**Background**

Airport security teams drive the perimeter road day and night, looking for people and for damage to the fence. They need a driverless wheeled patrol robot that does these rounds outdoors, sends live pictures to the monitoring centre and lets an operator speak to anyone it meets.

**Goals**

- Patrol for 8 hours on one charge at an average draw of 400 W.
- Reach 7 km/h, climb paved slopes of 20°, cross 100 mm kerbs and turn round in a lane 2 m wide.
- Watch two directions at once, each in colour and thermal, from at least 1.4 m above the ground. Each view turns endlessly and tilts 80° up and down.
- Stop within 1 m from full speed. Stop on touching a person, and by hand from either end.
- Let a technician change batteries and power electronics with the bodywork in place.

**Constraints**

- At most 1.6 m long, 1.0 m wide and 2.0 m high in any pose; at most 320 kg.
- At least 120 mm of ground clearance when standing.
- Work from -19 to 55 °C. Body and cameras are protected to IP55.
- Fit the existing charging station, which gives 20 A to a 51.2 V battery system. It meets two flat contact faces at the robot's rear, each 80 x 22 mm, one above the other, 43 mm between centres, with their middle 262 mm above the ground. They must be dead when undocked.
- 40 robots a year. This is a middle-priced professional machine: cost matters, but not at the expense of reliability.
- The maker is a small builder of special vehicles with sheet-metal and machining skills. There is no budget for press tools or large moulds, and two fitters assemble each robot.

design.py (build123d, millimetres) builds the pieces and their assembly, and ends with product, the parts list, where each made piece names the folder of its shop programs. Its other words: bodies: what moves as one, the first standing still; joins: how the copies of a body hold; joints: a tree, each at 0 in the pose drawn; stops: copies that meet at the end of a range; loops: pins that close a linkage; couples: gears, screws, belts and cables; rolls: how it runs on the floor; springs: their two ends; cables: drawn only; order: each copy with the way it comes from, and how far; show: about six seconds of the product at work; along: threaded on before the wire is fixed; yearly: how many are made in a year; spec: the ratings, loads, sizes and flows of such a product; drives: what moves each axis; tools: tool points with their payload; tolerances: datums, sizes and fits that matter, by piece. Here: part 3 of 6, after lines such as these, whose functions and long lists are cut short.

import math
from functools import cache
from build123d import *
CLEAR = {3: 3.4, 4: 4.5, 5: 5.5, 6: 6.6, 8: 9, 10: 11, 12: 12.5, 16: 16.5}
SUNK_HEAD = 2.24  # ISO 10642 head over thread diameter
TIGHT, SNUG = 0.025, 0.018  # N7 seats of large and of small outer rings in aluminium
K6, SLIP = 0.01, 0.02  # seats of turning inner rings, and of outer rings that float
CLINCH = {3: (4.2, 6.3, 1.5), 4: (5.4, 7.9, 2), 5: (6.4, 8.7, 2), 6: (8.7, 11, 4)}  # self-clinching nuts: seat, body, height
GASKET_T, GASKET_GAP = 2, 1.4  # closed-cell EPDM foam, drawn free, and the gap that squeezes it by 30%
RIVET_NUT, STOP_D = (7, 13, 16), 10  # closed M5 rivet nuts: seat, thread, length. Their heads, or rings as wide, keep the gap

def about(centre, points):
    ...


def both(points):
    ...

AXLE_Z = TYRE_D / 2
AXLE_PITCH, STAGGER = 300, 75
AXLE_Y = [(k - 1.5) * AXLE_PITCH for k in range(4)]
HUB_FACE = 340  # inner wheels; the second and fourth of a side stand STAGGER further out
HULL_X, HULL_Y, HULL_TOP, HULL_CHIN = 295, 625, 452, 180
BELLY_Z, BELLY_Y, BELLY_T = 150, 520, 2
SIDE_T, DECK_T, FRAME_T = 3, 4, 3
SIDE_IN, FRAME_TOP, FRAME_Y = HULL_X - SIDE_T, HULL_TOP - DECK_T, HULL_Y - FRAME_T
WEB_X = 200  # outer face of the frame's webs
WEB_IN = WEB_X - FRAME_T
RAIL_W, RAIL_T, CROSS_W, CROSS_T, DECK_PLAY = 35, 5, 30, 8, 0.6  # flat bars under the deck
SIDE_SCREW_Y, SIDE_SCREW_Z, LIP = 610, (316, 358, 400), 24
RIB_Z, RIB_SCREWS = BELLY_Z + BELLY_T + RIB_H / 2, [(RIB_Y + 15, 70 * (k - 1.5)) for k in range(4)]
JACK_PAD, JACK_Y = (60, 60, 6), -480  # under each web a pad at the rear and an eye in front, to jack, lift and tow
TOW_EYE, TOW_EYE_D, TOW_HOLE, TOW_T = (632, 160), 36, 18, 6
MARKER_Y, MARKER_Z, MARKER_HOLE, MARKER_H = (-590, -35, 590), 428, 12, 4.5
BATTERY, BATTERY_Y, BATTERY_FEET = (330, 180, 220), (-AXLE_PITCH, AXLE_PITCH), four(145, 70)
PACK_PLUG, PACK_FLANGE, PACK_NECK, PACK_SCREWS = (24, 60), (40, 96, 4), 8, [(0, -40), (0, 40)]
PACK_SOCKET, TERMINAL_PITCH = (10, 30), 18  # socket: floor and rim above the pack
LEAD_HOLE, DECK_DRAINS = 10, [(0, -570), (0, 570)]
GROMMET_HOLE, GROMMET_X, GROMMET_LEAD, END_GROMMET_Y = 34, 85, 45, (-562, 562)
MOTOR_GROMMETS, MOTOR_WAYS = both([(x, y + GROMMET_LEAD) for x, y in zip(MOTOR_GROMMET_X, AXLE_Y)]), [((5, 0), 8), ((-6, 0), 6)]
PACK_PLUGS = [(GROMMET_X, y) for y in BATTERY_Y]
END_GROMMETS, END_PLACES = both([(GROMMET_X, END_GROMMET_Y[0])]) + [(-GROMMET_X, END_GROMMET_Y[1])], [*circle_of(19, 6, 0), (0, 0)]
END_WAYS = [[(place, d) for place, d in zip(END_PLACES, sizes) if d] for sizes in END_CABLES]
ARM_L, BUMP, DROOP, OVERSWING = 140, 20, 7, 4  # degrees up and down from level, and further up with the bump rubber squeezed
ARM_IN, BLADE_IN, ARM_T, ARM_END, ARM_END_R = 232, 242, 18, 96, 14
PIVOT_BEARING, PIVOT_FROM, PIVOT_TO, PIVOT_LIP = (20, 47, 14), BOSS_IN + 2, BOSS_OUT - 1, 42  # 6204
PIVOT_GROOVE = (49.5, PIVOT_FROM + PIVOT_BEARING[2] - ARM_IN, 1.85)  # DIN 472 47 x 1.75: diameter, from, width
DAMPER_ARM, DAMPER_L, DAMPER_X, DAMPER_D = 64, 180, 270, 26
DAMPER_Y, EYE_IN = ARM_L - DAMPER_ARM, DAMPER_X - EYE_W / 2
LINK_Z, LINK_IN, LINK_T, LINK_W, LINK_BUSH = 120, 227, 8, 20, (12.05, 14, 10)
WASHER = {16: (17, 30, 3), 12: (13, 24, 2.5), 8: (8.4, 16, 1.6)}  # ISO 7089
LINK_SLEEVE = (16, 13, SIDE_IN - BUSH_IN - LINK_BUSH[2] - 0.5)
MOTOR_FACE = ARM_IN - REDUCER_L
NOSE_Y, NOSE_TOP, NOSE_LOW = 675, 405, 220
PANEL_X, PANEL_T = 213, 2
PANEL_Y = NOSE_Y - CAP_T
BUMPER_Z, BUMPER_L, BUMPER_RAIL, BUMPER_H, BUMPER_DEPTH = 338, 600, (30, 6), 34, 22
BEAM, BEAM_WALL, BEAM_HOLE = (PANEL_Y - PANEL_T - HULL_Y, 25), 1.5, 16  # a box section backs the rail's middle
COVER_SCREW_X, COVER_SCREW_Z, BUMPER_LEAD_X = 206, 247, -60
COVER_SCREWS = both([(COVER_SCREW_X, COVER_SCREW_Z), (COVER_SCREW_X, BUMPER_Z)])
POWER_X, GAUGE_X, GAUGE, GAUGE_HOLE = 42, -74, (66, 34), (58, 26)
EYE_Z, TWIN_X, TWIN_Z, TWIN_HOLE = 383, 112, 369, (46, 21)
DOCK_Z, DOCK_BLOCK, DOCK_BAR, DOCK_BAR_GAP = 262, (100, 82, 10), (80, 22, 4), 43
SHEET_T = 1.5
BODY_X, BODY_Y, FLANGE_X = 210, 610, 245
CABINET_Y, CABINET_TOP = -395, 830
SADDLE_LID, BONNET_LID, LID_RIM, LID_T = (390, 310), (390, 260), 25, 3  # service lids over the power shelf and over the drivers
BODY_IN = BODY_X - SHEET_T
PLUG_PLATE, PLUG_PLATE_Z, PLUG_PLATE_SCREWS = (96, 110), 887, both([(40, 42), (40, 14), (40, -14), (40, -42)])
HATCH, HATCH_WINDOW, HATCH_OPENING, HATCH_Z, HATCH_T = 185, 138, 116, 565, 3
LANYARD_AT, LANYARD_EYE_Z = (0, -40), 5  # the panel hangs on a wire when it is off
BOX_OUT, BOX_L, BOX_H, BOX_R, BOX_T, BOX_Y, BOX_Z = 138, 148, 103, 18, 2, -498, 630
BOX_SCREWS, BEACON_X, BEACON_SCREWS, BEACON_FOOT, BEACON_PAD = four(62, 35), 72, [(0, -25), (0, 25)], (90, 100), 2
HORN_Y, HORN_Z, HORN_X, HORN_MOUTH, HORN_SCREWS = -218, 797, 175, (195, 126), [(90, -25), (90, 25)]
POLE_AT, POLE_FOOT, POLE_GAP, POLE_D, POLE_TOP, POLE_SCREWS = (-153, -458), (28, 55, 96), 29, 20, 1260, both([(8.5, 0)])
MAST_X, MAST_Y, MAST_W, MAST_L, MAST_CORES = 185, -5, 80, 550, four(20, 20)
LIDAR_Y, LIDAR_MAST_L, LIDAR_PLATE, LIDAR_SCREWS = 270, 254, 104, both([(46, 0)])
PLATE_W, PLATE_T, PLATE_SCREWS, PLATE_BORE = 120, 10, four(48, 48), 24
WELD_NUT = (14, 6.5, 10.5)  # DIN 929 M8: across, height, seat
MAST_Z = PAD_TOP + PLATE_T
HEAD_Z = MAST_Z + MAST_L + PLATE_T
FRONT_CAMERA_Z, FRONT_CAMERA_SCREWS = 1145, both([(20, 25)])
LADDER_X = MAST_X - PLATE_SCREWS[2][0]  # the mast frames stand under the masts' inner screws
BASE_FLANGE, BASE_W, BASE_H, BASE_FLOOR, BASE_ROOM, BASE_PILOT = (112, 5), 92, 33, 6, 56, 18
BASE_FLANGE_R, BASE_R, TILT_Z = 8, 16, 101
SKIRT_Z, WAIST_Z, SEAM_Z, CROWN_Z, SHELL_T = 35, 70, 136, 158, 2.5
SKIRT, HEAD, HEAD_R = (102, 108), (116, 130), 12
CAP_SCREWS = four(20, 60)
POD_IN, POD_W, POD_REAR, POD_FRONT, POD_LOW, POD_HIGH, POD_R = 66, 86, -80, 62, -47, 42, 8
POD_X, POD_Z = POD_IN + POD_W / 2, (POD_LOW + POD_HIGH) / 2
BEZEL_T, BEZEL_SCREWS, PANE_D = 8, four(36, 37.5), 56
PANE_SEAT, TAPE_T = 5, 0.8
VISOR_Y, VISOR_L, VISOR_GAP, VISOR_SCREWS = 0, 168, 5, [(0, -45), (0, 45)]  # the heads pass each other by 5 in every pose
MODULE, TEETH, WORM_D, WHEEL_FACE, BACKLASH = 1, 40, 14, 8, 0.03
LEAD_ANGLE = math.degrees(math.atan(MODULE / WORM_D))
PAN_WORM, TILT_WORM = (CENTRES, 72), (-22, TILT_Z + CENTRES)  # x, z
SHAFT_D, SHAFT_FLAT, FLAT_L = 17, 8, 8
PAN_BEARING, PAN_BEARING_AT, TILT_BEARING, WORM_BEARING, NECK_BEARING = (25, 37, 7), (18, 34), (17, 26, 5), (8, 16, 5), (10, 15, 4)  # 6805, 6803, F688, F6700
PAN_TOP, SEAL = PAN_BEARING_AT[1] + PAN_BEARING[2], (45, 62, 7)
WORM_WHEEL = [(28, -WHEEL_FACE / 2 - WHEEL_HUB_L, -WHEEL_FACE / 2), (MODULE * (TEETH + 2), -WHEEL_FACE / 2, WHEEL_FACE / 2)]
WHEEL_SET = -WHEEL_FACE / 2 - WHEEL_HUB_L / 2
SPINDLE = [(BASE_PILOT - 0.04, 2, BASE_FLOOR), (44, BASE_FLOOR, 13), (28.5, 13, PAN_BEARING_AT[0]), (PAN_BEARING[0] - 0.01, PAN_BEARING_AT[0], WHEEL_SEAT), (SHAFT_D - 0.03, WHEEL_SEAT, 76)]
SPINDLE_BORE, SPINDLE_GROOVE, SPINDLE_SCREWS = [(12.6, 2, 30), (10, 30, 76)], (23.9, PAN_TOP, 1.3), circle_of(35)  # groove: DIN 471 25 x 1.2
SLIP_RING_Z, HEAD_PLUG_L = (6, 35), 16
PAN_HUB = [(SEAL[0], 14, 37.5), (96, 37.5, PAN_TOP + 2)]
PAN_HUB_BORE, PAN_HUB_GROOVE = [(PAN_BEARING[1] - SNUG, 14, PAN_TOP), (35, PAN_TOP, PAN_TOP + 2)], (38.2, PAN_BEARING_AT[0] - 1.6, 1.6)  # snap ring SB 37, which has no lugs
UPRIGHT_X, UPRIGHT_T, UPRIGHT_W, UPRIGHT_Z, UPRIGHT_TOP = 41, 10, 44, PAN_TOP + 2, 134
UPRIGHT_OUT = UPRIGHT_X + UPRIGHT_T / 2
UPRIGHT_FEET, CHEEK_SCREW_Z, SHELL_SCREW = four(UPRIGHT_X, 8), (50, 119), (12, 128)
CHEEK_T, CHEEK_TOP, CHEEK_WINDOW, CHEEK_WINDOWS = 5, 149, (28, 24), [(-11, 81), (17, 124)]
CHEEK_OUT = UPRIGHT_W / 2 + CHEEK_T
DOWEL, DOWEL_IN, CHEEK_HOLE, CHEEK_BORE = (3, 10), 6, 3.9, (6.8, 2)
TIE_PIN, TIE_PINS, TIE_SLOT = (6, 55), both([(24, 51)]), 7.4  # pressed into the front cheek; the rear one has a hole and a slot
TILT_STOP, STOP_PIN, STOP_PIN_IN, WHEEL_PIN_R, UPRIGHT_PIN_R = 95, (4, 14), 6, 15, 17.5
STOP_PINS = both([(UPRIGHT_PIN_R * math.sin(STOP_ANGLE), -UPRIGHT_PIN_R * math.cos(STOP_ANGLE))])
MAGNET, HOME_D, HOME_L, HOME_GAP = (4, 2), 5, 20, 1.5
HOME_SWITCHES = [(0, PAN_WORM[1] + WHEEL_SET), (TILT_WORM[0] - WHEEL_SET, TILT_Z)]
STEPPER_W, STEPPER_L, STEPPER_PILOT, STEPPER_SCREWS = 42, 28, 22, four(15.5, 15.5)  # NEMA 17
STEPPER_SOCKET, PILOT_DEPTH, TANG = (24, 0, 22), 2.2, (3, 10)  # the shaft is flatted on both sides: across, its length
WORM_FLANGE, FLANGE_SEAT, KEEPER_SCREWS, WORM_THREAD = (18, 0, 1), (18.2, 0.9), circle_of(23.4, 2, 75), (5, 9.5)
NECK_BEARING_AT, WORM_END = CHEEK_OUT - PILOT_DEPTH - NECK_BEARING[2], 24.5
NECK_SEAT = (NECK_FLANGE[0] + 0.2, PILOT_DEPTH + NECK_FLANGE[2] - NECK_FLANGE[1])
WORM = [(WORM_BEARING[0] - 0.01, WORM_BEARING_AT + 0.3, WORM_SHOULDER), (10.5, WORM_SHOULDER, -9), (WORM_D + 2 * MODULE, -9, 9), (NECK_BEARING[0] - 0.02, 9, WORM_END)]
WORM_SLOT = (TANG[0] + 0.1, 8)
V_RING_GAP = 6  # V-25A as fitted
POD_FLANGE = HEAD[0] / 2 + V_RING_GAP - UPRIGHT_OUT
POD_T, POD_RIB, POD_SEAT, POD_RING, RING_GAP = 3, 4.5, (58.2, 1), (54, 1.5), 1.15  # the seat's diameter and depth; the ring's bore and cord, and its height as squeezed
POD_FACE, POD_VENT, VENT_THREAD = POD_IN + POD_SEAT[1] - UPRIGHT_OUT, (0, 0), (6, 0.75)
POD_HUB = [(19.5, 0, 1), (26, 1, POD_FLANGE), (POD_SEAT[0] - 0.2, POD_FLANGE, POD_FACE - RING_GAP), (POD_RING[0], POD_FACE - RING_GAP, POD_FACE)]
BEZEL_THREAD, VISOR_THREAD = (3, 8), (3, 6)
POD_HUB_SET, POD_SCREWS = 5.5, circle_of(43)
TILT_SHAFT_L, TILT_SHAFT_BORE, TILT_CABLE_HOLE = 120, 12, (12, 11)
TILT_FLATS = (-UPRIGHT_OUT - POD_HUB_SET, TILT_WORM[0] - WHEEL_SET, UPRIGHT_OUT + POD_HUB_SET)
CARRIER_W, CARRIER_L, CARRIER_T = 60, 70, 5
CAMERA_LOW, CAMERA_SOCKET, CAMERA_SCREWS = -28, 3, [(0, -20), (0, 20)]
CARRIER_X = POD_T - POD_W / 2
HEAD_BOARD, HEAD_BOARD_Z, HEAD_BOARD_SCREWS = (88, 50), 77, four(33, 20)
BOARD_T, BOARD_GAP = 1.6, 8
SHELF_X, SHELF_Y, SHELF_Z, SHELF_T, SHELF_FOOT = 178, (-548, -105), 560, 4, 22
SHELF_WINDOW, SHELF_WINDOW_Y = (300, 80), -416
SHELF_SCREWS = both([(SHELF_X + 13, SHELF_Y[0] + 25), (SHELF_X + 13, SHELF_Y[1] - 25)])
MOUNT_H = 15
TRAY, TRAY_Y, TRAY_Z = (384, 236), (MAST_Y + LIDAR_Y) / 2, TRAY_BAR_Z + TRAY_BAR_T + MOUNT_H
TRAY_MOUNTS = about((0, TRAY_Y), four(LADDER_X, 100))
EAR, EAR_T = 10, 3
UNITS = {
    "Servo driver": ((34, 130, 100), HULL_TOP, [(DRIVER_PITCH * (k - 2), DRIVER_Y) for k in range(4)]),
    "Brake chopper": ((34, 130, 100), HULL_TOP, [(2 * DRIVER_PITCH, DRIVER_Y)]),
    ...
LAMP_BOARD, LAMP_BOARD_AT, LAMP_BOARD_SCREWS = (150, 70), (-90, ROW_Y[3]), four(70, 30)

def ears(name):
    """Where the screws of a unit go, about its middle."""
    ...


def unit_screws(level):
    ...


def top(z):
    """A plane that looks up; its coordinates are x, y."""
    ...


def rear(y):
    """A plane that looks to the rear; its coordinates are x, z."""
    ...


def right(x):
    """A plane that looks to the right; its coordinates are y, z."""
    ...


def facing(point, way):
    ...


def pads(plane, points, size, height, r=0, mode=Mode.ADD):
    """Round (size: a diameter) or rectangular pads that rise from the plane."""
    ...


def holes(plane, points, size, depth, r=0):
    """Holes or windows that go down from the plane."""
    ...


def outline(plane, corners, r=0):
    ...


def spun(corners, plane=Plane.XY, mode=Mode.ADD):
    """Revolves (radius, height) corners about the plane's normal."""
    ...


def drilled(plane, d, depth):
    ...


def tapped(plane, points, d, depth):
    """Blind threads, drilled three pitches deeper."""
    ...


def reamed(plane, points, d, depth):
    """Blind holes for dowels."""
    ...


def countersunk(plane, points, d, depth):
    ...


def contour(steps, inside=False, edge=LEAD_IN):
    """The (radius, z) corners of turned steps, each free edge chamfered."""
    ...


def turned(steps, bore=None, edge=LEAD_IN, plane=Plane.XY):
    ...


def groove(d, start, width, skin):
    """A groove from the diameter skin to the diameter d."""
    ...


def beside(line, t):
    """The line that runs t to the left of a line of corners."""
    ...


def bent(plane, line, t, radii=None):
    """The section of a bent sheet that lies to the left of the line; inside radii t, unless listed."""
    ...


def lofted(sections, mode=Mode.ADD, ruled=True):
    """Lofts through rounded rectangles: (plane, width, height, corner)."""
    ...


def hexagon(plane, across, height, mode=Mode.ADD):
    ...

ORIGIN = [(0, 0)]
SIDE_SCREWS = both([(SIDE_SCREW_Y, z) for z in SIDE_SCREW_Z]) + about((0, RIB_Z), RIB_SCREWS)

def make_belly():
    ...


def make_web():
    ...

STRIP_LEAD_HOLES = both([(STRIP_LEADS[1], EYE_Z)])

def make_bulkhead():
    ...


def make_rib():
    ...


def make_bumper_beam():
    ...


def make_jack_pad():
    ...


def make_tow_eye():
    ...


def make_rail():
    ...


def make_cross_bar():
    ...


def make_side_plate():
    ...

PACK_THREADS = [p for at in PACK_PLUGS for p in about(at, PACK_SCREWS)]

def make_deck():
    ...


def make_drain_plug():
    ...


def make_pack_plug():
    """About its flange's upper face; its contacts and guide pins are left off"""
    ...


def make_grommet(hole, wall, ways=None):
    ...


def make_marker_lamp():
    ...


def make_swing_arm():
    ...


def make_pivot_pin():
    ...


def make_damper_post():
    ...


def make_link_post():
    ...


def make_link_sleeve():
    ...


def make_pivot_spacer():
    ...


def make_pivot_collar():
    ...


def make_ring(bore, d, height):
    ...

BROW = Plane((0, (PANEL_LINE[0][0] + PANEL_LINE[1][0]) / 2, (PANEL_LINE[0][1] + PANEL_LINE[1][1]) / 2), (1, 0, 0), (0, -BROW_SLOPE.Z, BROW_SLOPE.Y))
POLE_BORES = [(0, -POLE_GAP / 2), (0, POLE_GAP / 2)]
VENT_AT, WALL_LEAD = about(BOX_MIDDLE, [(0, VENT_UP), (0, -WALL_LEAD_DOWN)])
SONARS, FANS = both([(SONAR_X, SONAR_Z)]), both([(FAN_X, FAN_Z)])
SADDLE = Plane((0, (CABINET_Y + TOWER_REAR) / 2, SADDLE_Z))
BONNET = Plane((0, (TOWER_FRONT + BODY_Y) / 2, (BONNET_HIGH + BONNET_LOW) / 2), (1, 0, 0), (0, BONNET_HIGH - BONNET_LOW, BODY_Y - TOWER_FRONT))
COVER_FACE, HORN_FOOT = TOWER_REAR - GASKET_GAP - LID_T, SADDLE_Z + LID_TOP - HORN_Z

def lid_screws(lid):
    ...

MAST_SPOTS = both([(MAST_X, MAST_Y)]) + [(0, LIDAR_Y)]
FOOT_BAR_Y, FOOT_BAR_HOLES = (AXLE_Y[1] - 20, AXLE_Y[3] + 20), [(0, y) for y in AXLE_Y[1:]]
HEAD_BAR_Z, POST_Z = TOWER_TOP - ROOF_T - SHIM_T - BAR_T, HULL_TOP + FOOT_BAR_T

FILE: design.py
def make_slot_nut():
    with BuildPart() as part:
        extrude(outline(rear(0), [(-7, -2.5), (-7, -6.5), (-4, -10), (4, -10), (7, -6.5), (7, -2.5)]), amount=8, both=True)
        holes(top(0), ORIGIN, 5, 10)
    return part.part


# ======== Pan-tilt head ========
def make_head_base():
    with BuildPart() as part:
        pads(top(0), ORIGIN, (BASE_FLANGE[0], BASE_FLANGE[0]), BASE_FLANGE[1], BASE_FLANGE_R)
        pads(top(0), ORIGIN, (BASE_W, BASE_W), BASE_H, BASE_R)
        holes(top(BASE_H), ORIGIN, SEAL[1], SEAL[2])
        holes(top(BASE_H), ORIGIN, BASE_ROOM, BASE_H - BASE_FLOOR)
        holes(top(BASE_FLOOR), ORIGIN, BASE_PILOT, BASE_FLOOR)
        holes(top(BASE_FLANGE[1]), PLATE_SCREWS, CLEAR[6], BASE_FLANGE[1])
        countersunk(Plane((0, 0, 0), (1, 0, 0), (0, 0, -1)), SPINDLE_SCREWS, 4, BASE_FLOOR)
    return part.part


def flat(z):
    """A flat for a set screw, on the +y side of a shaft."""
    pads(rear(SHAFT_FLAT), [(0, z)], (SHAFT_D, FLAT_L), -SHAFT_D, mode=Mode.SUBTRACT)


def make_pan_spindle():
    with BuildPart() as part:
        turned(SPINDLE, SPINDLE_BORE)
        groove(*SPINDLE_GROOVE, PAN_BEARING[0] + 1)
        holes(top(SPINDLE[1][2]), SPINDLE_SCREWS, 4, SPINDLE[1][2] - SPINDLE[1][1])
        flat(PAN_WORM[1] + WHEEL_SET)
    return part.part


HUB_DOWELS = both([(UPRIGHT_X, 0)])


def make_pan_hub():
    _, low, high = PAN_HUB[1]
    with BuildPart() as part:
        turned(PAN_HUB, PAN_HUB_BORE)
        groove(*PAN_HUB_GROOVE, PAN_BEARING[1] - 1)
        countersunk(Plane((0, 0, low), (1, 0, 0), (0, 0, -1)), UPRIGHT_FEET, 4, high - low)
        holes(top(high), HUB_DOWELS, DOWEL[0] + 0.02, high - low)
    return part.part


UPRIGHT_THREADS = ((4, 12), (3, 8))  # foot, edge: size, depth


def make_upright():
    """z: outward, y: up, about the tilt axis."""
    low, high, t = UPRIGHT_Z - TILT_Z, UPRIGHT_TOP - TILT_Z, UPRIGHT_T / 2
    with BuildPart() as part:
        pads(top(-t), [(0, (low + high) / 2)], (UPRIGHT_W, high - low), UPRIGHT_T)
        holes(top(t), ORIGIN, TILT_BEARING[1] - SNUG, TILT_BEARING[2])
        holes(top(t), ORIGIN, TILT_BEARING[1] - 2.5, UPRIGHT_T)
        holes(top(t), both([(SHELL_SCREW[0], SHELL_SCREW[1] - TILT_Z)]), 3, UPRIGHT_T)
        tapped(rear(low), both([(UPRIGHT_FEET[2][1], 0)]), *UPRIGHT_THREADS[0])
        reamed(rear(low), ORIGIN, DOWEL[0], DOWEL_IN)
        holes(top(t), STOP_PINS, STOP_PIN[0], UPRIGHT_T)
        for way in (1, -1):
            for z in CHEEK_SCREW_Z:
                tapped(facing((way * UPRIGHT_W / 2, z - TILT_Z, 0), (way, 0, 0)), ORIGIN, *UPRIGHT_THREADS[1])
    return part.part


CHEEK_SCREWS = both([(UPRIGHT_X, z) for z in CHEEK_SCREW_Z])


def cheek_holes(front):
    """What a cheek has, seen from outside: its motor's seat, the other worm's bearing, threads, windows, and the holes or slot of the tie pins."""
    motor, bearing = (PAN_WORM, TILT_WORM) if front else (TILT_WORM, PAN_WORM)
    places = {
        "motor": [motor], "bearing": [bearing], "keepers": about(bearing, KEEPER_SCREWS), "windows": CHEEK_WINDOWS,
        "threads": about(motor, STEPPER_SCREWS) + ([] if front else about((0, HEAD_BOARD_Z), HEAD_BOARD_SCREWS)),
        "switches": HOME_SWITCHES if front else [], "pins": TIE_PINS if front else TIE_PINS[1:], "slot": [] if front else TIE_PINS[:1],
    }
    return {name: [(-x if front else x, z) for x, z in points] for name, points in places.items()}


def cheek(front):
    at, face, pin = cheek_holes(front), top(CHEEK_T), TIE_PIN[0] + SLIP * (not front)
    with BuildPart() as part:
        pads(top(0), [(0, (UPRIGHT_Z + 1 + CHEEK_TOP) / 2)], (2 * UPRIGHT_OUT - 0.4, CHEEK_TOP - UPRIGHT_Z - 1), CHEEK_T, 3)
        holes(face, at["motor"], STEPPER_PILOT + 0.02, PILOT_DEPTH)
        holes(face, at["motor"], *NECK_SEAT)
        holes(face, at["motor"], NECK_BEARING[1] - SNUG, CHEEK_T)
        holes(face, at["bearing"], WORM_BEARING[1] - SNUG, CHEEK_T)
        holes(face, at["threads"], 3, CHEEK_T)
        holes(face, at["windows"], CHEEK_WINDOW, CHEEK_T, 6)
        holes(face, at["bearing"], *FLANGE_SEAT)
        holes(face, at["keepers"], 4, CHEEK_T)
        holes(face, CHEEK_SCREWS, CHEEK_HOLE, CHEEK_T)
        holes(face, CHEEK_SCREWS, *CHEEK_BORE)
        holes(face, at["pins"], pin, CHEEK_T)
        if front:
            holes(face, at["switches"], HOME_D, CHEEK_T)  # M5 x 0.5
        else:
            holes(face, at["slot"], (TIE_SLOT, pin), CHEEK_T, pin / 2)
    return part.part


def make_front_cheek():
    return cheek(True)


def make_rear_cheek():
    return cheek(False)


def make_tilt_shaft():
    half = TILT_SHAFT_L / 2
    with BuildPart() as part:
        turned([(SHAFT_D - 0.01, -half, half)], [(TILT_SHAFT_BORE, -half, half)], plane=Plane.XY.rotated((0, 0, 90)))
        for z in TILT_FLATS:
            flat(z)
        pads(rear(0), [(0, TILT_CABLE_HOLE[0])], TILT_CABLE_HOLE[1], -SHAFT_D, mode=Mode.SUBTRACT)
    return part.part


def make_shaft_bush():
    r = TILT_CABLE_HOLE[1] / 2
    with BuildPart() as part:
        spun([(r - 0.7, -2.6), (r - 0.2, -2.6), (r + 0.15, -2.1), (r + 0.15, 0), (r + 1.5, 0), (r + 1.5, 1), (r, 1), (r - 0.7, 0.3)])
    return part.part

def make_pod_hub():
    with BuildPart() as part:
        turned(POD_HUB, [(SHAFT_D + 0.02, 0, POD_FACE)], 0.3)
        holes(top(POD_FACE), POD_SCREWS, CLEAR[3], POD_FACE - POD_FLANGE)
        pads(rear(0), [(0, POD_HUB_SET)], 4, -POD_HUB[1][0], mode=Mode.SUBTRACT)
    return part.part


def make_worm_wheel():
    pitch_r, pressure = MODULE * TEETH / 2, math.radians(20)
    base_r = pitch_r * math.cos(pressure)
    involute = lambda a: math.tan(a) - a
    half_gap = lambda r: (math.pi * MODULE / 2 + BACKLASH) / (2 * pitch_r) - involute(pressure) + involute(math.acos(min(base_r / r, 1)))
    radii = [pitch_r + MODULE * h for h in (-1.25, -0.5, 0.3, 1.1)]
    twist = math.degrees(WHEEL_FACE * math.tan(math.radians(LEAD_ANGLE)) / pitch_r)
    with BuildPart() as gap:
        for way in (-1, 1):
            with BuildSketch(top(way * WHEEL_FACE / 2).rotated((0, 0, way * twist / 2 + 180 / TEETH))):
                with BuildLine():
                    flanks = [Spline([(r * math.cos(half_gap(r)), side * r * math.sin(half_gap(r))) for r in radii]) for side in (1, -1)]
                    Line(flanks[0] @ 0, flanks[1] @ 0)
                    Line(flanks[0] @ 1, flanks[1] @ 1)
                make_face()
        loft(ruled=True)
    with BuildPart() as part:
        turned(WORM_WHEEL, [(SHAFT_D + 0.02, WORM_WHEEL[0][1], WHEEL_FACE / 2)], 0.3)
        with PolarLocations(0, TEETH):
            add(gap.part, mode=Mode.SUBTRACT)
        pads(rear(0), [(0, WHEEL_SET)], 4, -WORM_WHEEL[0][0], mode=Mode.SUBTRACT)
        drilled(facing((-WORM_WHEEL[0][0] / 2, 0, WHEEL_SET), (-1, 0, 0)), MAGNET[0] + 0.1, MAGNET[1] + 0.2)
        reamed(top(WHEEL_FACE / 2), [(0, -WHEEL_PIN_R)], STOP_PIN[0], STOP_PIN_IN)
    return part.part


WORM_LEAD = math.pi * MODULE
WORM_ROOT_R, WORM_ROOT_W = WORM_D / 2 - 1.25 * MODULE, 0.68


def worm_blank():
    """Its corners; both ends of the thread are chamfered down to the root, which blunts them."""
    tip, end = WORM[2][0] / 2, WORM[2][2]
    return [(r, math.copysign(end - tip + WORM_ROOT_R, z)) if r == tip else (min(r, WORM_ROOT_R - 0.05), z) for r, z in contour(WORM, edge=0.3)]


def make_worm():
    tip = WORM_D / 2 + MODULE + 0.2
    mouth = WORM_ROOT_W / 2 + (tip - WORM_ROOT_R) * math.tan(math.radians(20))
    section = outline(Plane.XZ, [(WORM_ROOT_R, -WORM_ROOT_W / 2), (tip, -mouth), (tip, mouth), (WORM_ROOT_R, WORM_ROOT_W / 2)])
    turn = sweep(section, Edge.make_helix(WORM_LEAD, WORM_LEAD, WORM_D / 2), is_frenet=True)
    with BuildPart() as part:
        spun([(0, WORM[0][1]), *worm_blank(), (0, WORM_END)])
        for k in range(-4, 4):
            add(Pos(Z=k * WORM_LEAD) * turn, mode=Mode.SUBTRACT)
        tapped(facing((0, 0, WORM[0][1]), (0, 0, -1)), ORIGIN, *WORM_THREAD)
        holes(top(WORM_END), ORIGIN, (WORM_D, WORM_SLOT[0]), WORM_SLOT[1])
    return part.part


def make_stepper():
    with BuildPart() as part:
        with BuildSketch():
            Rectangle(STEPPER_W, STEPPER_W)
            Rectangle(54, 54, rotation=45, mode=Mode.INTERSECT)
        extrude(amount=STEPPER_L)
        pads(top(0), ORIGIN, STEPPER_PILOT, -2)
        pads(right(STEPPER_W / 2), [(0, STEPPER_SOCKET[2])], (16, 6), STEPPER_SOCKET[0] - STEPPER_W / 2)
        holes(top(STEPPER_L - 3), ORIGIN, 5.1, STEPPER_L)
        holes(top(19), ORIGIN, 26, 16)
        holes(top(STEPPER_L), STEPPER_SCREWS, CLEAR[3], STEPPER_L)
        holes(top(STEPPER_L), STEPPER_SCREWS, 6, 2.5)
    return part.part


def make_stepper_rotor():
    with BuildPart() as part:
        turned([(5, -TANG[1], 4), (25.6, 4, 18), (5, 18, STEPPER_L - 4)], edge=0.3)
        holes(top(-2), [(0, way * (TANG[0] / 2 + 1)) for way in (1, -1)], (6, 2), TANG[1])
    return part.part


def make_slip_ring():
    with BuildPart() as part:
        turned([(12.5, SLIP_RING_Z[0], SPINDLE_BORE[0][2])], edge=0.3)
        holes(top(SPINDLE_BORE[0][2]), ORIGIN, 6.1, 4)
        holes(top(SPINDLE_BORE[0][2] - 4), ORIGIN, 8.1, 16)
    return part.part


def make_slip_ring_rotor():
    with BuildPart() as part:
        turned([(8, 10.05, SPINDLE_BORE[0][2] - 4.05), (6, SPINDLE_BORE[0][2] - 4.05, SLIP_RING_Z[1])], edge=0.3)
    return part.part


def make_head_socket():
    """Potted into the base, it shuts the spindle below the slip ring."""
    with BuildPart() as part:
        turned([(16, -HEAD_PLUG_L, -2), (22, -2, 0), (BASE_PILOT - 0.2, 0, 1.5)], edge=0.3)
        holes(top(4 - HEAD_PLUG_L), ORIGIN, 11, 4)
    return part.part


def make_home_switch():
    with BuildPart() as part:
        turned([(HOME_D, 0, HOME_L)], edge=0.3)
        holes(top(HOME_L), both([(HOME_D / 2 + 0.5, 0)]), (2, HOME_D), 5)  # flats for a spanner
    return part.part


COVER_RIM, COVER_FLOOR, NECK_HOLE, TILT_HOLE = SEAM_Z - GASKET_GAP, SKIRT_Z - 0.5, SEAL[0] + 2 * GASKET_GAP, POD_HUB[1][0] + 1


def make_head_cover():
    """The rear half; turned round, the front one."""
    rim = COVER_RIM
    t, lean = SHELL_T, (HEAD[1] - SKIRT[1]) * SHELL_T / (WAIST_Z - SKIRT_Z)
    y, z = SHELL_SCREW
    with BuildPart() as part:
        lofted([(top(COVER_FLOOR), *SKIRT, HEAD_R), (top(WAIST_Z), *HEAD, HEAD_R), (top(rim), *HEAD, HEAD_R)])
        room = (HEAD[0] - 2 * t, HEAD[1] - 2 * t, HEAD_R - t)
        lofted([(top(SKIRT_Z + 2), SKIRT[0] - 2 * t + 1, SKIRT[1] - 2 * t + lean, HEAD_R - t), (top(WAIST_Z), *room), (top(rim), *room)], Mode.SUBTRACT)
        pads(top(rim), CAP_SCREWS, 8, -14)
        holes(top(rim), CAP_SCREWS, 2.3, 10)
        for side in (1, -1):
            wall = Plane((side * HEAD[0] / 2, -y, z), z_dir=(side, 0, 0))
            pads(wall, ORIGIN, 11, UPRIGHT_OUT - HEAD[0] / 2)
            holes(wall, ORIGIN, 6.4, HEAD[0] / 2 - UPRIGHT_OUT - 3)
            holes(wall, ORIGIN, CLEAR[3], HEAD[0] / 2 - UPRIGHT_OUT)
        holes(right(HEAD[0]), [(0, TILT_Z)], TILT_HOLE, 2 * HEAD[0])
        holes(top(WAIST_Z), ORIGIN, NECK_HOLE, WAIST_Z)
        split(bisect_by=rear(-GASKET_GAP / 2), keep=Keep.TOP)
    return part.part


def seam_strip(line):
    """Foam on the edge of a head cover, along that line of its outside."""
    with BuildPart() as part:
        extrude(outline(rear(-GASKET_GAP / 2), line + beside(line, SHELL_T)[::-1]), amount=GASKET_T, dir=(0, 1, 0))
    return part.part


def make_lower_seam_strip():
    return seam_strip([(SEAL[0] / 2 + GASKET_T, COVER_FLOOR), (SKIRT[0] / 2, COVER_FLOOR), (HEAD[0] / 2, WAIST_Z), (HEAD[0] / 2, TILT_Z - TILT_HOLE / 2)])


def make_upper_seam_strip():
    return seam_strip([(HEAD[0] / 2, TILT_Z + TILT_HOLE / 2), (HEAD[0] / 2, SEAM_Z - GASKET_T)])


def make_head_cap():
    t, band, inset = SHELL_T, SEAM_Z + 7, 11
    width, length = HEAD[0] + 2, HEAD[1] + 2
    with BuildPart() as part:
        lofted([(top(SEAM_Z), width, length, HEAD_R + 1), (top(band), width, length, HEAD_R + 1), (top(CROWN_Z), width - 2 * inset, length - 2 * inset, 8)])
        room = (width - 2 * t, length - 2 * t, HEAD_R + 1 - t)
        lofted([(top(SEAM_Z), *room), (top(band - 1), *room), (top(CROWN_Z - t), width - 2 * inset - t, length - 2 * inset - t, 6)], Mode.SUBTRACT)
        pads(top(SEAM_Z), CAP_SCREWS, 8.6, 9)
        for inward, depth, height in ((1.5, 5.6, 13), (2.9, 2.8, 16.5)):  # shut the screws' wells off from the inside
            pads(top(SEAM_Z), [(x, y - math.copysign(inward, y)) for x, y in CAP_SCREWS], (8.6, depth), height)
        holes(top(CROWN_Z), CAP_SCREWS, 6, CROWN_Z - SEAM_Z - 4)
        holes(top(CROWN_Z), CAP_SCREWS, CLEAR[3], CROWN_Z - SEAM_Z)
    return part.part


def shell_gasket(size, r, screws, pad):
    """A narrow rim with a pad round each screw."""
    rim = SHELL_T + 1
    with BuildPart() as part:
        pads(top(0), ORIGIN, size, GASKET_T, r)
        holes(top(GASKET_T), ORIGIN, (size[0] - 2 * rim, size[1] - 2 * rim), GASKET_T, r - rim)
        pads(top(0), screws, (pad, pad), GASKET_T, 2)
        holes(top(GASKET_T), screws, CLEAR[3], GASKET_T)
    return part.part


def make_cap_gasket():
    return shell_gasket(HEAD, HEAD_R, CAP_SCREWS, 8)


def make_bezel_gasket():
    return shell_gasket((POD_W, POD_HIGH - POD_LOW), POD_R, BEZEL_SCREWS, 10)


def pod_body(wall):
    """The pod's outside, or the room within that wall, which is open in front."""
    with BuildPart() as body:
        pads(rear(POD_FRONT), [(0, POD_Z)], (POD_W - 2 * wall, POD_HIGH - POD_LOW - 2 * wall), POD_FRONT - POD_REAR - wall, POD_R - wall)
        chin = beside([(POD_REAR - 25, POD_LOW + 28), (POD_REAR + 50, POD_LOW - 14)], wall)
        extrude(outline(right(0), [*chin, (POD_REAR - 25, POD_LOW - 20)]), amount=POD_W, both=True, mode=Mode.SUBTRACT)
        fillet(body.faces().sort_by(Axis.Y)[0].edges().filter_by_position(Axis.Z, POD_LOW + 20, POD_HIGH), 4 - wall)
    return body.part


def pod_room():
    """Ribs for the threads of bezel and visor run its whole length, so that the core draws."""
    a, b = POD_W / 2 - POD_T, (POD_HIGH - POD_LOW) / 2 - POD_T
    u, v = (at - POD_RIB for at in BEZEL_SCREWS[2])
    half = [(u, -b, 2), (u, -v, POD_RIB), (a, -v, 2), (a, v, 2), (u, v, POD_RIB), (u, b, 2), (9, b, 2), (5, b - 2, 2)]
    corners = half + [(-x, z, r) for x, z, r in half[::-1]]
    with BuildPart() as room:
        extrude(outline(rear(POD_FRONT), [(x, POD_Z + z) for x, z, _ in corners], [r for *_, r in corners]), amount=POD_FRONT - POD_REAR, dir=(0, -1, 0))
        add(pod_body(POD_T), mode=Mode.INTERSECT)
    return room.part


POD_BEZEL_SCREWS, POD_VISOR_SCREWS = about((0, POD_Z), BEZEL_SCREWS), about((0, VISOR_Y), VISOR_SCREWS)


def pod_casting():
    """About the tilt axis and the pod's own middle plane; one casting serves both hands."""
    with BuildPart() as part:
        add(pod_body(0))
        pads(top(POD_HIGH), POD_VISOR_SCREWS, 10, VISOR_GAP)
        fillet(part.edges().filter_by(GeomType.CIRCLE).filter_by(lambda e: abs(e.radius - 5) + abs(e.arc_center.Z - POD_HIGH) < 0.01), 1.5)
        add(pod_room(), mode=Mode.SUBTRACT)
    return part.part


def pod_shell(side):
    inner = facing((-POD_W / 2, 0, 0), (-1, 0, 0))
    with BuildPart() as part:
        add(pod_casting())
        tapped(Plane((0, POD_FRONT, 0), (-1, 0, 0), (0, 1, 0)), POD_BEZEL_SCREWS, *BEZEL_THREAD)
        tapped(top(POD_HIGH + VISOR_GAP), POD_VISOR_SCREWS, *VISOR_THREAD)
        holes(top(POD_LOW + POD_T), [POD_VENT], VENT_THREAD[0], POD_T)
        holes(inner, ORIGIN, *POD_SEAT)
        holes(inner, POD_SCREWS, CLEAR[3], POD_T)
        holes(inner, ORIGIN, SHAFT_D, POD_T)
        if side < 0:
            mirror(about=Plane.YZ, mode=Mode.REPLACE)
    return part.part


def make_left_pod():
    return pod_shell(-1)


def make_right_pod():
    return pod_shell(1)


def make_pod_vent():
    with BuildPart() as part:
        hexagon(top(0), 10, -4)
        pads(top(0), ORIGIN, VENT_THREAD[0], 6)
        holes(top(6), ORIGIN, 3, 8)
    return part.part


def make_bezel():
    with BuildPart() as part:
        pads(top(0), ORIGIN, (POD_W, POD_HIGH - POD_LOW), BEZEL_T, POD_R)
        chamfer(part.faces().sort_by(Axis.Z)[-1].edges(), 1.5)
        holes(top(BEZEL_T), ORIGIN, PANE_D + 0.8, BEZEL_T - PANE_SEAT)
        holes(top(BEZEL_T), ORIGIN, PANE_D - 6, BEZEL_T)
        holes(top(BEZEL_T), BEZEL_SCREWS, 6, BEZEL_T - 4)
        holes(top(BEZEL_T), BEZEL_SCREWS, CLEAR[3], BEZEL_T)
    return part.part


def make_pane():
    with BuildPart() as part:
        pads(top(0), ORIGIN, PANE_D, 2)
    return part.part


def make_visor():
    half = POD_W / 2 + VISOR_GAP + 0.5
    with BuildPart() as part:
        extrude(bent(rear(0), [(half, -30), (half, SHEET_T), (-half, SHEET_T), (-half, -17)], SHEET_T, [10, 10]), amount=VISOR_L / 2, both=True)
        holes(top(SHEET_T), VISOR_SCREWS, CLEAR[3], SHEET_T)
    return part.part


def make_camera_carrier():
    with BuildPart() as part:
        x, z = CARRIER_X, CAMERA_LOW - CARRIER_T
        heel = [(x, z + CARRIER_W), (x, z), (x + CARRIER_W, z)]
        extrude(outline(rear(0), heel + beside(heel, CARRIER_T)[::-1]), amount=CARRIER_L / 2, both=True)
        holes(right(CARRIER_X + CARRIER_T), POD_SCREWS, 3, CARRIER_T)
        holes(right(CARRIER_X + CARRIER_T), ORIGIN, SHAFT_D, CARRIER_T)
        holes(top(CAMERA_LOW), CAMERA_SCREWS, CLEAR[3], CARRIER_T)
    return part.part


def make_camera(size, lens):
    """A camera block of that width, length and height, with a lens of that diameter."""
    with BuildPart() as part:
        pads(top(CAMERA_LOW), ORIGIN, size[:2], size[2], 2)
        pads(rear(0), [(0, POD_Z)], lens, 2 - POD_FRONT)
        holes(rear(POD_FRONT - 4), [(0, POD_Z)], lens - 8, 2)
        pads(rear(-size[1] / 2), ORIGIN, (12, 6), CAMERA_SOCKET)
        holes(top(CAMERA_LOW + 6), CAMERA_SCREWS, 3, 6)
    return part.part


# ======== Electrics ========
def bare_board(size, screws):
    with BuildPart() as part:
        pads(top(0), ORIGIN, size, BOARD_T, 2)
        holes(top(BOARD_T), screws, 3.2, BOARD_T)
    return part.part


def make_lamp_board():
    return bare_board(LAMP_BOARD, LAMP_BOARD_SCREWS)


def make_head_board():
    return bare_board(HEAD_BOARD, HEAD_BOARD_SCREWS)


SHELF_THREADS, SHELF_STANDOFFS = unit_screws(SHELF_Z), about(LAMP_BOARD_AT, LAMP_BOARD_SCREWS)
TRAY_THREADS = unit_screws(TRAY_Z + SHELF_T)


def make_power_shelf():
    foot = HULL_TOP + SHELF_T
    line = [(SHELF_X + SHELF_FOOT, foot), (SHELF_X, foot), (SHELF_X, SHELF_Z), (-SHELF_X, SHELF_Z), (-SHELF_X, foot), (-SHELF_X - SHELF_FOOT, foot)]
    with BuildPart() as part:
        extrude(bent(rear(SHELF_Y[0]), line, SHELF_T), amount=SHELF_Y[1] - SHELF_Y[0], dir=(0, 1, 0))
        holes(top(foot), SHELF_SCREWS, CLEAR[4], SHELF_T)
        holes(top(SHELF_Z), SHELF_THREADS, 4, SHELF_T)
        holes(top(SHELF_Z), SHELF_STANDOFFS, 3, SHELF_T)
        holes(top(SHELF_Z), [(0, SHELF_WINDOW_Y)], SHELF_WINDOW, SHELF_T, 15)
        holes(right(SHELF_X), [(sum(SHELF_Y) / 2 + y, 507) for y in (-135, 0, 135)], (110, 60), 2 * SHELF_X, 15)
    return part.part


def make_computer_tray():
    with BuildPart() as part:
        pads(top(0), [(0, TRAY_Y)], TRAY, SHELF_T, 8)
        holes(top(SHELF_T), TRAY_MOUNTS, CLEAR[5], SHELF_T)
        holes(top(SHELF_T), TRAY_THREADS, 4, SHELF_T)
    return part.part


def make_rubber_mount():
    with BuildPart() as part:
        turned([(5, -8, 0), (20, 0, MOUNT_H)])
        holes(top(MOUNT_H), ORIGIN, 5, 8)
    return part.part


def make_unit(name, fins=0, knob=0):
    (length, width, height), _, _ = UNITS[name]
    with BuildPart() as part:
        pads(top(0), ORIGIN, (length, width + 2 * EAR), EAR_T, 3)
        pads(top(0), ORIGIN, (length, width), height - 6, 3)
        pads(top(height - 6), [(0, way * (width / 2 - 8)) for way in (1, -1)], (length - 6, 14), 6, 1)
        if fins:
            pads(top(height - 6), [((k - (fins - 1) / 2) * (length - 10) / fins, 0) for k in range(fins)], (2, width - 36), 6)
        if knob:
            pads(rear(-width / 2), [(0, height / 2)], knob, 8)
            pads(rear(-width / 2), [(0, height / 2)], (knob / 4, knob - 1), 24, knob / 12)
        holes(top(EAR_T), ears(name), CLEAR[4], EAR_T)
    return part.part


def make_driver(name):
    (length, width, height), _, _ = UNITS[name]
    with BuildPart() as part:
        pads(top(0), ORIGIN, (length, width + 2 * EAR), EAR_T, 3)
        pads(top(0), ORIGIN, (length, width), height - 6, 3)
        pads(top(height - 6), ORIGIN, (length - 4, width - 6), 6, 1)
        holes(right(length / 2), [(0, 15 + 10 * k) for k in range(8)], (width + 2, 7), 8)
        holes(top(EAR_T), ears(name), CLEAR[4], EAR_T)
    return part.part


def make_battery():
    length, width, height = BATTERY
    with BuildPart() as part:
        pads(top(0), ORIGIN, (length, width), height - 12, 8)
        pads(top(height - 12), ORIGIN, (length + 4, width + 4), 12, 10)
        pads(top(height), [(GROMMET_X, 0)], tuple(size + 10 for size in PACK_PLUG), PACK_SOCKET[1], 8)
        holes(top(height + PACK_SOCKET[1]), [(GROMMET_X, 0)], tuple(size + 0.4 for size in PACK_PLUG), PACK_SOCKET[1] - PACK_SOCKET[0], 4)
        pads(top(height), [(-60, 0)], (120, 20), 22, 4)  # its handle
        holes(rear(-10), [(-60, height + 7)], (96, 14), 20)
        holes(top(14), BATTERY_FEET, 6, 14)
    return part.part


# ======== Standard parts ========
@cache
def make_screw(kind, d, length):
    """cap: ISO 4762, button: ISO 7380, sunk: ISO 10642, set: ISO 4026, pan: a tapping screw."""
    r, tip = d / 2, min(0.12 * d, 0.6)
    shank = [(0, -length), (r - tip, -length), (r, tip - length)]
    cap = {3: 5.5, 4: 7, 5: 8.5, 6: 10, 8: 13}.get(d, 0) / 2
    button = {3: 5.7, 4: 7.6, 5: 9.5, 6: 10.5, 8: 14, 10: 17.5}.get(d, 0) / 2
    head, key = {
        "cap": ([(r, 0), (cap, 0), (cap, 0.9 * d), (0.9 * cap, d)], 0.8 * d),
        "button": ([(r, 0), (button, 0), (button, 0.08 * d), (0.9 * button, 0.22 * d), (0.7 * button, 0.43 * d), (0.42 * button, 0.55 * d)], 0.6 * d),
        "sunk": ([(r, r - SUNK_HEAD * r), (SUNK_HEAD * r, 0)], 0.62 * d),
        "set": ([(r, 0)], 0.5 * d),
        "pan": ([(r, 0), (2.75, 0), (2.75, 1.4), (1.8, 2.4)], 2),
    }[kind]
    if kind == "pan":
        shank = [(0, -length), (0.3, -length), (r, 2.3 - length)]
    with BuildPart() as part:
        spun([*shank, *head, (0, head[-1][1])])
        hexagon(top(head[-1][1]), key, -0.45 * d, Mode.SUBTRACT)
    return part.part


@cache
def make_locknut(d):
    across, nut, height = {5: (8, 4.7, 6.3), 8: (13, 6.8, 9.2), 12: (18, 10.8, 14.4), 16: (24, 14.8, 19.6)}[d]  # ISO 7040
    with BuildPart() as part:
        hexagon(top(0), across, nut)
        spun([(0, nut), (0.47 * across, nut), (0.4 * across, height), (0, height)])
        holes(top(height), ORIGIN, d, height)
    return part.part


def make_thin_nut(d, across, height):
    with BuildPart() as part:
        hexagon(top(0), across, height)
        holes(top(height), ORIGIN, d, height)
    return part.part


def make_clinch_nut(d):
    seat, body, height = CLINCH[d]
    with BuildPart() as part:
        spun([(d / 2, -0.9), (seat / 2, -0.9), (seat / 2, 0), (body / 2, 0), (body / 2, height), (d / 2, height)])
    return part.part


def make_rivet_nut():
    """The bulge behind the sheet is left off"""
    seat, depth, length = RIVET_NUT
    with BuildPart() as part:
        pads(top(0), ORIGIN, seat, GASKET_GAP - length)
        pads(top(0), ORIGIN, STOP_D, GASKET_GAP)
        holes(top(GASKET_GAP), ORIGIN, 5, depth)
    return part.part


def make_weld_nut():
    across, height, seat = WELD_NUT
    with BuildPart() as part:
        hexagon(top(0), across, height)
        pads(top(0), ORIGIN, seat - 0.1, -0.9)
        holes(top(height), ORIGIN, 8, height + 1)
    return part.part


def make_pin(d, length, edge=0.1):
    """A dowel, stud or disc magnet; edge: its chamfers, in diameters."""
    with BuildPart() as part:
        turned([(d, 0, length)], edge=edge * d)
    return part.part


def make_o_ring(bore, cord):
    with BuildPart() as part:
        Torus((bore + cord) / 2, cord / 2)
    return part.part


def make_standoff(d, across, length, stud):
    with BuildPart() as part:
        hexagon(top(0), across, length)
        pads(top(0), ORIGIN, d, -stud)
        holes(top(length), ORIGIN, d, min(length - 1.5, 3 * d))
    return part.part


def make_gland():
    with BuildPart() as part:
        spun([(3.5, -8), (6, -8), (6, 5.5), (8.35, 5.5), (8.35, 16), (6, 22), (3.5, 22)])
        hexagon(top(0), 15, 3.5)
        holes(top(22), ORIGIN, 7, 30)
    return part.part


def race(size):
    """The outer diameter of a bearing's inner ring."""
    return size[0] + 0.32 * (size[1] - size[0])


def ball_path(size, play, mode):
    bore, d, w = size
    with Locations((0, 0, w / 2)):
        Torus((bore + d) / 4, 0.28 * (d - bore) / 2 + play, mode=mode)


def make_inner_ring(size, floats=False):
    with BuildPart() as part:
        spun([(size[0] / 2 + 0.3, 0), (race(size) / 2, 0), (race(size) / 2, size[2]), (size[0] / 2 + 0.3, size[2]), (size[0] / 2, size[2] - 0.3), (size[0] / 2, 0.3)])
        if floats:
            ball_path(size, 0.1, Mode.SUBTRACT)
    return part.part


def make_outer_ring(size, flange=None, floats=False):
    """With its balls and seals; flange: (diameter, from, to). A ring that floats in its seat is kept by its balls in the inner ring's raceway."""
    bore, d, w = size
    r, seal = race(size) / 2 + 0.1, d / 2 - 0.14 * (d - bore)
    with BuildPart() as part:
        spun([(r, 0.3), (seal, 0.3), (seal, 0), (d / 2 - 0.3, 0), (d / 2, 0.3), (d / 2, w - 0.3), (d / 2 - 0.3, w), (seal, w), (seal, w - 0.3), (r, w - 0.3)])
        if flange:
            spun([(seal + 0.2, flange[1]), (flange[0] / 2, flange[1]), (flange[0] / 2, flange[2]), (seal + 0.2, flange[2])])
        if floats:
            ball_path(size, 0, Mode.ADD)
    return part.part


def make_circlip(bore, d, t):
    with BuildPart() as part:
        pads(top(0), ORIGIN, d, t)
        holes(top(t), ORIGIN, bore, t)
        holes(top(t), [(d / 2, 0)], (d, d / 6), t)
    return part.part


def make_seal(size):
    """Drawn as fitted, its lips spread on the shaft"""
    shaft, d, w = size[0] / 2, size[1] / 2, size[2]
    with BuildPart() as part:
        spun([(d, 0.3), (d, w), (shaft, w), (shaft, w - 1), (shaft + 1.5, w - 2), (shaft, 2), (shaft + 1.5, 0.8), (shaft + 3, 1), (shaft + 3, w - 2), (d - 2, w - 2), (d - 2, 0), (d - 0.3, 0)])
    return part.part


def make_v_ring():
    r, h = POD_HUB[1][0] / 2 - 0.4, V_RING_GAP
    with BuildPart() as part:
        spun([(r, h), (r + 4, h), (r + 4, h - 2.8), (r + 1.5, h - 3.4), (r + 4.8, -0.1), (r + 4.3, -0.4), (r + 3.3, -0.2), (r, h - 4.7)])
    return part.part


# ======== Where the copies stand ========
X, Y, Z = Vector(1, 0, 0), Vector(0, 1, 0), Vector(0, 0, 1)
SIDES = (-1, 1)
STATIONS = [(side, y) for side in SIDES for y in AXLE_Y]
OUTER = [k for k in range(len(STATIONS)) if k % 2]
INNER = [k for k in range(len(STATIONS)) if not k % 2]
AXLES = [Plane((0, y, AXLE_Z), Y, side * X).location for side, y in STATIONS]
CASES = [axle * Rot(Z=180 * (side < 0)) for axle, (side, _) in zip(AXLES, STATIONS)]
MOTORS = [case * Pos(Z=MOTOR_FACE) for case in CASES]
LINKS = [Pos(Z=LINK_Z) * axle for axle in AXLES]
HUBS = [axle * Pos(Z=HUB_FACE + STAGGER * (k in OUTER)) for k, axle in enumerate(AXLES)]
PIVOT_AXES = [axle * Pos(X=ARM_L) for axle in AXLES]
POST_AXES = [Pos(0, DAMPER_Y, DAMPER_L) * axle for axle in AXLES]
DAMPER_PINS = [axle * Pos(X=DAMPER_Y) for axle in AXLES]
LINK_AXES = [link * Pos(X=ARM_L) for link in LINKS]
RIBS = [Pos(Z=RIB_Z) * Rot(Y=180 * (side < 0)) for side in SIDES]
DAMPERS = [Pos(side * DAMPER_X, y + DAMPER_Y, AXLE_Z) * Rot(Z=90) for side, y in STATIONS]
FLIP = Rot(X=180)
ENDS = [Location(), Rot(Z=180)]
REAR_FACE = rear(-PANEL_Y).location
DOCK = REAR_FACE * Pos(Y=DOCK_Z)
BARRELS = [end * BROW.location for end in ENDS] + [BROW.location * Pos(X=POWER_X)] + [end * REAR_FACE * Pos(Y=EYE_Z) for end in ENDS] + [ENDS[1] * BROW.location * Pos(X=POWER_X)]
BUMPERS = [end * rear(-NOSE_Y).location * Pos(Y=BUMPER_Z) for end in ENDS]
BOXES = [Pos(side * BODY_X, BOX_Y, BOX_Z) * Rot(Z=180 * (side < 0)) for side in SIDES]
BEACONS = [box * Pos(BEACON_X, 0, BOX_H) for box in BOXES]
HATCH_AT = rear(-BODY_Y).location * Pos(Y=HATCH_Z)
SONARS_AT = [rear(SHEET_T - BODY_Y).location * Pos(*sonar) for sonar in SONARS]
FANS_AT = [rear(BODY_Y - SHEET_T).location * Pos(*fan) for fan in FANS]
HORNS = [Pos(0, HORN_Y, HORN_Z) * Rot(Z=180 * (side < 0)) for side in SIDES]
GLAND_PLATE = rear(COVER_FACE - GASKET_GAP).location * Pos(Y=PLUG_PLATE_Z)
LIDS, LID_SCREWS = [SADDLE.location, BONNET.location], [lid_screws(SADDLE_LID), lid_screws(BONNET_LID)]
POLE_BASE = Pos(*POLE_AT, CABINET_TOP)
POLE_AXIS = Pos(*about(POLE_AT, POLE_BORES)[0])
LADDERS = [Pos(X=side * LADDER_X) for side in SIDES]
MASTS = [Pos(*spot, MAST_Z) for spot in MAST_SPOTS]
MAST_TOPS = [mast * Pos(Z=length) for mast, length in zip(MASTS, (MAST_L, MAST_L, LIDAR_MAST_L))]
LIDAR = MAST_TOPS[2] * Pos(Z=PLATE_T)
FRONT_CAMERA = Plane((0, LIDAR_Y + MAST_W / 2, FRONT_CAMERA_Z), -X, Y).location
HEADS = [Pos(side * MAST_X, MAST_Y, HEAD_Z) for side in SIDES]


def every(frames, *places):
    return [frame * place for frame in frames for place in places]


def spots(points, z=0, turn=Location()):
    return [Pos(u, v, z) * turn for u, v in points]


def copies(piece, places):
    return [place * piece for place in places]


def flank(side, x):
    """Upright on a side of the robot, looking outward; its x runs forward on the right, backward on the left."""
    return Plane((side * x, 0, 0), side * Y, side * X).location


def on_flanks(x, points, turn=Location()):
    return [flank(side, x) * Pos(side * y, z) * turn for side in SIDES for y, z in points]


def unit_places(name):
    return spots(UNITS[name][2], UNITS[name][1])


TILT_ENDS = every(HEADS, *(Pos(Z=TILT_Z) * flank(side, UPRIGHT_OUT) for side in SIDES))
WORMS = every(HEADS, Plane((PAN_WORM[0], 0, PAN_WORM[1]), -X, Y).location, Plane((TILT_WORM[0], 0, TILT_WORM[1]), -Z, -Y).location)
WORM_WHEELS = every(HEADS, Pos(Z=PAN_WORM[1]), Plane((TILT_WORM[0], 0, TILT_Z), -Y, -X).location)
CHEEKS = every(HEADS, Plane(Y * UPRIGHT_W / 2, -X, Y).location, rear(-UPRIGHT_W / 2).location)
HEAD_BOARDS = every(HEADS, rear(-CHEEK_OUT - BOARD_GAP).location * Pos(Y=HEAD_BOARD_Z))
PODS = every(HEADS, *(Pos(side * POD_X, 0, TILT_Z) for side in SIDES))
HANDED = [Rot(Z=180), Location()] * 2
BEZELS = every(PODS, Plane((0, POD_FRONT + GASKET_GAP, POD_Z), -X, Y).location)
VISORS = [pod * Pos(0, VISOR_Y, POD_HIGH + VISOR_GAP) * hand for pod, hand in zip(PODS, HANDED)]
LAMP_BOARD_PLACE = Pos(*LAMP_BOARD_AT, SHELF_Z + BOARD_GAP)
RADIAL = Rot(X=-90)  # a screw whose head looks along +y
HOMES = every(HEADS, *(facing((x, WORM_WHEEL[0][0] / 2 + HOME_GAP, z), Y).location for x, z in HOME_SWITCHES))
PANES = every(BEZELS, Pos(Z=PANE_SEAT + TAPE_T))
LANYARD_MOUNT = HATCH_AT * Pos(*LANYARD_AT, HATCH_T - SHEET_T) * FLIP
ZOOM, THERMAL = ((50, 84, 58), 46), ((46, 60, 52), 42)

if __name__ == "__main__":
    assembly = Compound(children=[
        make_belly(),  # Belly-1
        *copies(make_web(), [Pos(X=-WEB_X), Pos(X=WEB_IN)]),  # Web
        *copies(make_bulkhead(), ENDS),  # Bulkhead
        *copies(make_clinch_nut(4), every(ENDS, *every([rear(-HULL_Y).location], *spots(COVER_SCREWS, -FRAME_T, FLIP)))),  # Standoff nut
        *copies(make_clinch_nut(6), every(ENDS, *on_flanks(SIDE_IN - FRAME_T, [(-SIDE_SCREW_Y, z) for z in SIDE_SCREW_Z], FLIP))),  # Side nut
        *copies(make_rib(), RIBS),  # Rib
        *copies(make_clinch_nut(6), on_flanks(SIDE_IN - FRAME_T, about((0, RIB_Z), RIB_SCREWS), FLIP)),  # Rib nut
        *copies(make_bumper_beam(), every(ENDS, Pos(0, -HULL_Y - BEAM[0] / 2, BUMPER_Z))),  # Bumper beam
        *copies(make_jack_pad(), spots(both([(WEB_X - FRAME_T / 2, JACK_Y)]), BELLY_Z - JACK_PAD[2])),  # Jack pad
        *copies(make_tow_eye(), [Pos(X=side * (WEB_X - FRAME_T / 2) - TOW_T / 2) for side in SIDES]),  # Tow eye

        *copies(make_cross_bar(), spots([(0, y) for y in AXLE_Y], FRAME_TOP - CROSS_T)),  # Cross bar
        *copies(make_rail(), every(ENDS[::-1], Pos(WEB_X + RAIL_W / 2, 0, FRAME_TOP - RAIL_T))),  # Rail
        *copies(make_side_plate(), [Pos(X=-HULL_X), Pos(X=SIDE_IN)]),  # Side plate
        *copies(make_screw("button", 6, 12), on_flanks(HULL_X, SIDE_SCREWS)),  # Side screw, thread lock
        *copies(make_marker_lamp(), on_flanks(HULL_X, [(y, MARKER_Z) for y in MARKER_Y])),  # Marker lamp
        Pos(Z=FRAME_TOP) * make_deck(),  # Deck-1
        *copies(make_screw("button", 6, 12), spots(both([(LADDER_X, AXLE_Y[0])]), HULL_TOP)),  # Deck screw, thread lock
        *copies(make_screw("cap", 6, 20), every(LADDERS, *spots(FOOT_BAR_HOLES, POST_Z))),  # Foot bar screw, thread lock
        *copies(make_grommet(GROMMET_HOLE, DECK_T, MOTOR_WAYS), [Pos(x, y, FRAME_TOP) * Rot(Z=180 * (x < 0)) for x, y in MOTOR_GROMMETS]),  # Motor grommet
        *copies(make_pack_plug(), spots(PACK_PLUGS, FRAME_TOP)),  # Pack plug
        *copies(make_screw("button", 4, 8), spots(PACK_THREADS, FRAME_TOP - PACK_FLANGE[2], FLIP)),  # Plug screw, thread lock
        *copies(make_drain_plug(), spots(DECK_DRAINS, FRAME_TOP)),  # Drain plug
        Pos(*END_GROMMETS[0], FRAME_TOP) * make_grommet(GROMMET_HOLE, DECK_T, END_WAYS[0]),  # Rear left grommet-1
        Pos(*END_GROMMETS[1], FRAME_TOP) * make_grommet(GROMMET_HOLE, DECK_T, END_WAYS[1]),  # Rear right grommet-1
        Pos(*END_GROMMETS[2], FRAME_TOP) * make_grommet(GROMMET_HOLE, DECK_T, END_WAYS[2]),  # Front grommet-1
        *copies(make_grommet(LEAD_HOLE, PANEL_T), every(ENDS, REAR_FACE * Pos(BUMPER_LEAD_X, BUMPER_Z, -PANEL_T))),  # Panel grommet
        *copies(make_grommet(BEAM_HOLE, BEAM_WALL), every(ENDS, Pos(BUMPER_LEAD_X, -HULL_Y - BEAM_WALL, BUMPER_Z) * Rot(X=-90))),  # Beam grommet
        *copies(make_grommet(LEAD_HOLE + 4, FRAME_T), every(ENDS, *(rear(FRAME_T - HULL_Y).location * spot for spot in spots(STRIP_LEAD_HOLES)))),  # Bulkhead grommet
        *copies(make_grommet(LEAD_HOLE, SHEET_T, [((0, 0), 4)]), on_flanks(BODY_IN, [WALL_LEAD])),  # Wall grommet

        *copies(make_pivot_pin(), every(PIVOT_AXES, Pos(Z=WEB_X))),  # Pivot pin
        *copies(make_ring(*WASHER[16]), every(PIVOT_AXES, Pos(Z=WEB_IN) * FLIP)),  # Pivot washer
        *copies(make_locknut(16), every(PIVOT_AXES, Pos(Z=WEB_IN - WASHER[16][2]) * FLIP)),  # Pivot nut
        *copies(make_inner_ring(PIVOT_BEARING), every(PIVOT_AXES, Pos(Z=PIVOT_FROM), Pos(Z=PIVOT_TO) * FLIP)),  # Pivot bearing inner ring
        *copies(make_outer_ring(PIVOT_BEARING), every(PIVOT_AXES, Pos(Z=PIVOT_FROM), Pos(Z=PIVOT_TO) * FLIP)),  # Pivot bearing outer ring
        *copies(make_circlip(41, PIVOT_GROOVE[0], 1.75), every(PIVOT_AXES, Pos(Z=ARM_IN + PIVOT_GROOVE[1]))),  # Pivot circlip
        *copies(make_pivot_spacer(), every(PIVOT_AXES, Pos(Z=PIVOT_FROM + PIVOT_BEARING[2]))),  # Pivot spacer
        *copies(make_pivot_collar(), every(PIVOT_AXES, Pos(Z=PIVOT_TO))),  # Pivot collar
        *copies(make_screw("button", 10, 20), every(PIVOT_AXES, Pos(Z=HULL_X))),  # Pivot screw, thread lock
        *copies(make_swing_arm(), every(AXLES, Pos(Z=ARM_IN))),  # Swing arm
        *copies(make_damper_post(), every(POST_AXES, Pos(Z=WEB_X))),  # Damper post
        *copies(make_link_post(), every(LINK_AXES, Pos(Z=WEB_X))),  # Link post
        *copies(make_ring(*WASHER[12]), every(POST_AXES + LINK_AXES, Pos(Z=WEB_IN) * FLIP)),  # Post washer
        *copies(make_locknut(12), every(POST_AXES + LINK_AXES, Pos(Z=WEB_IN - WASHER[12][2]) * FLIP)),  # Post nut
        *copies(make_link_sleeve(), every(LINK_AXES, Pos(Z=SIDE_IN - LINK_SLEEVE[2]))),  # Link sleeve
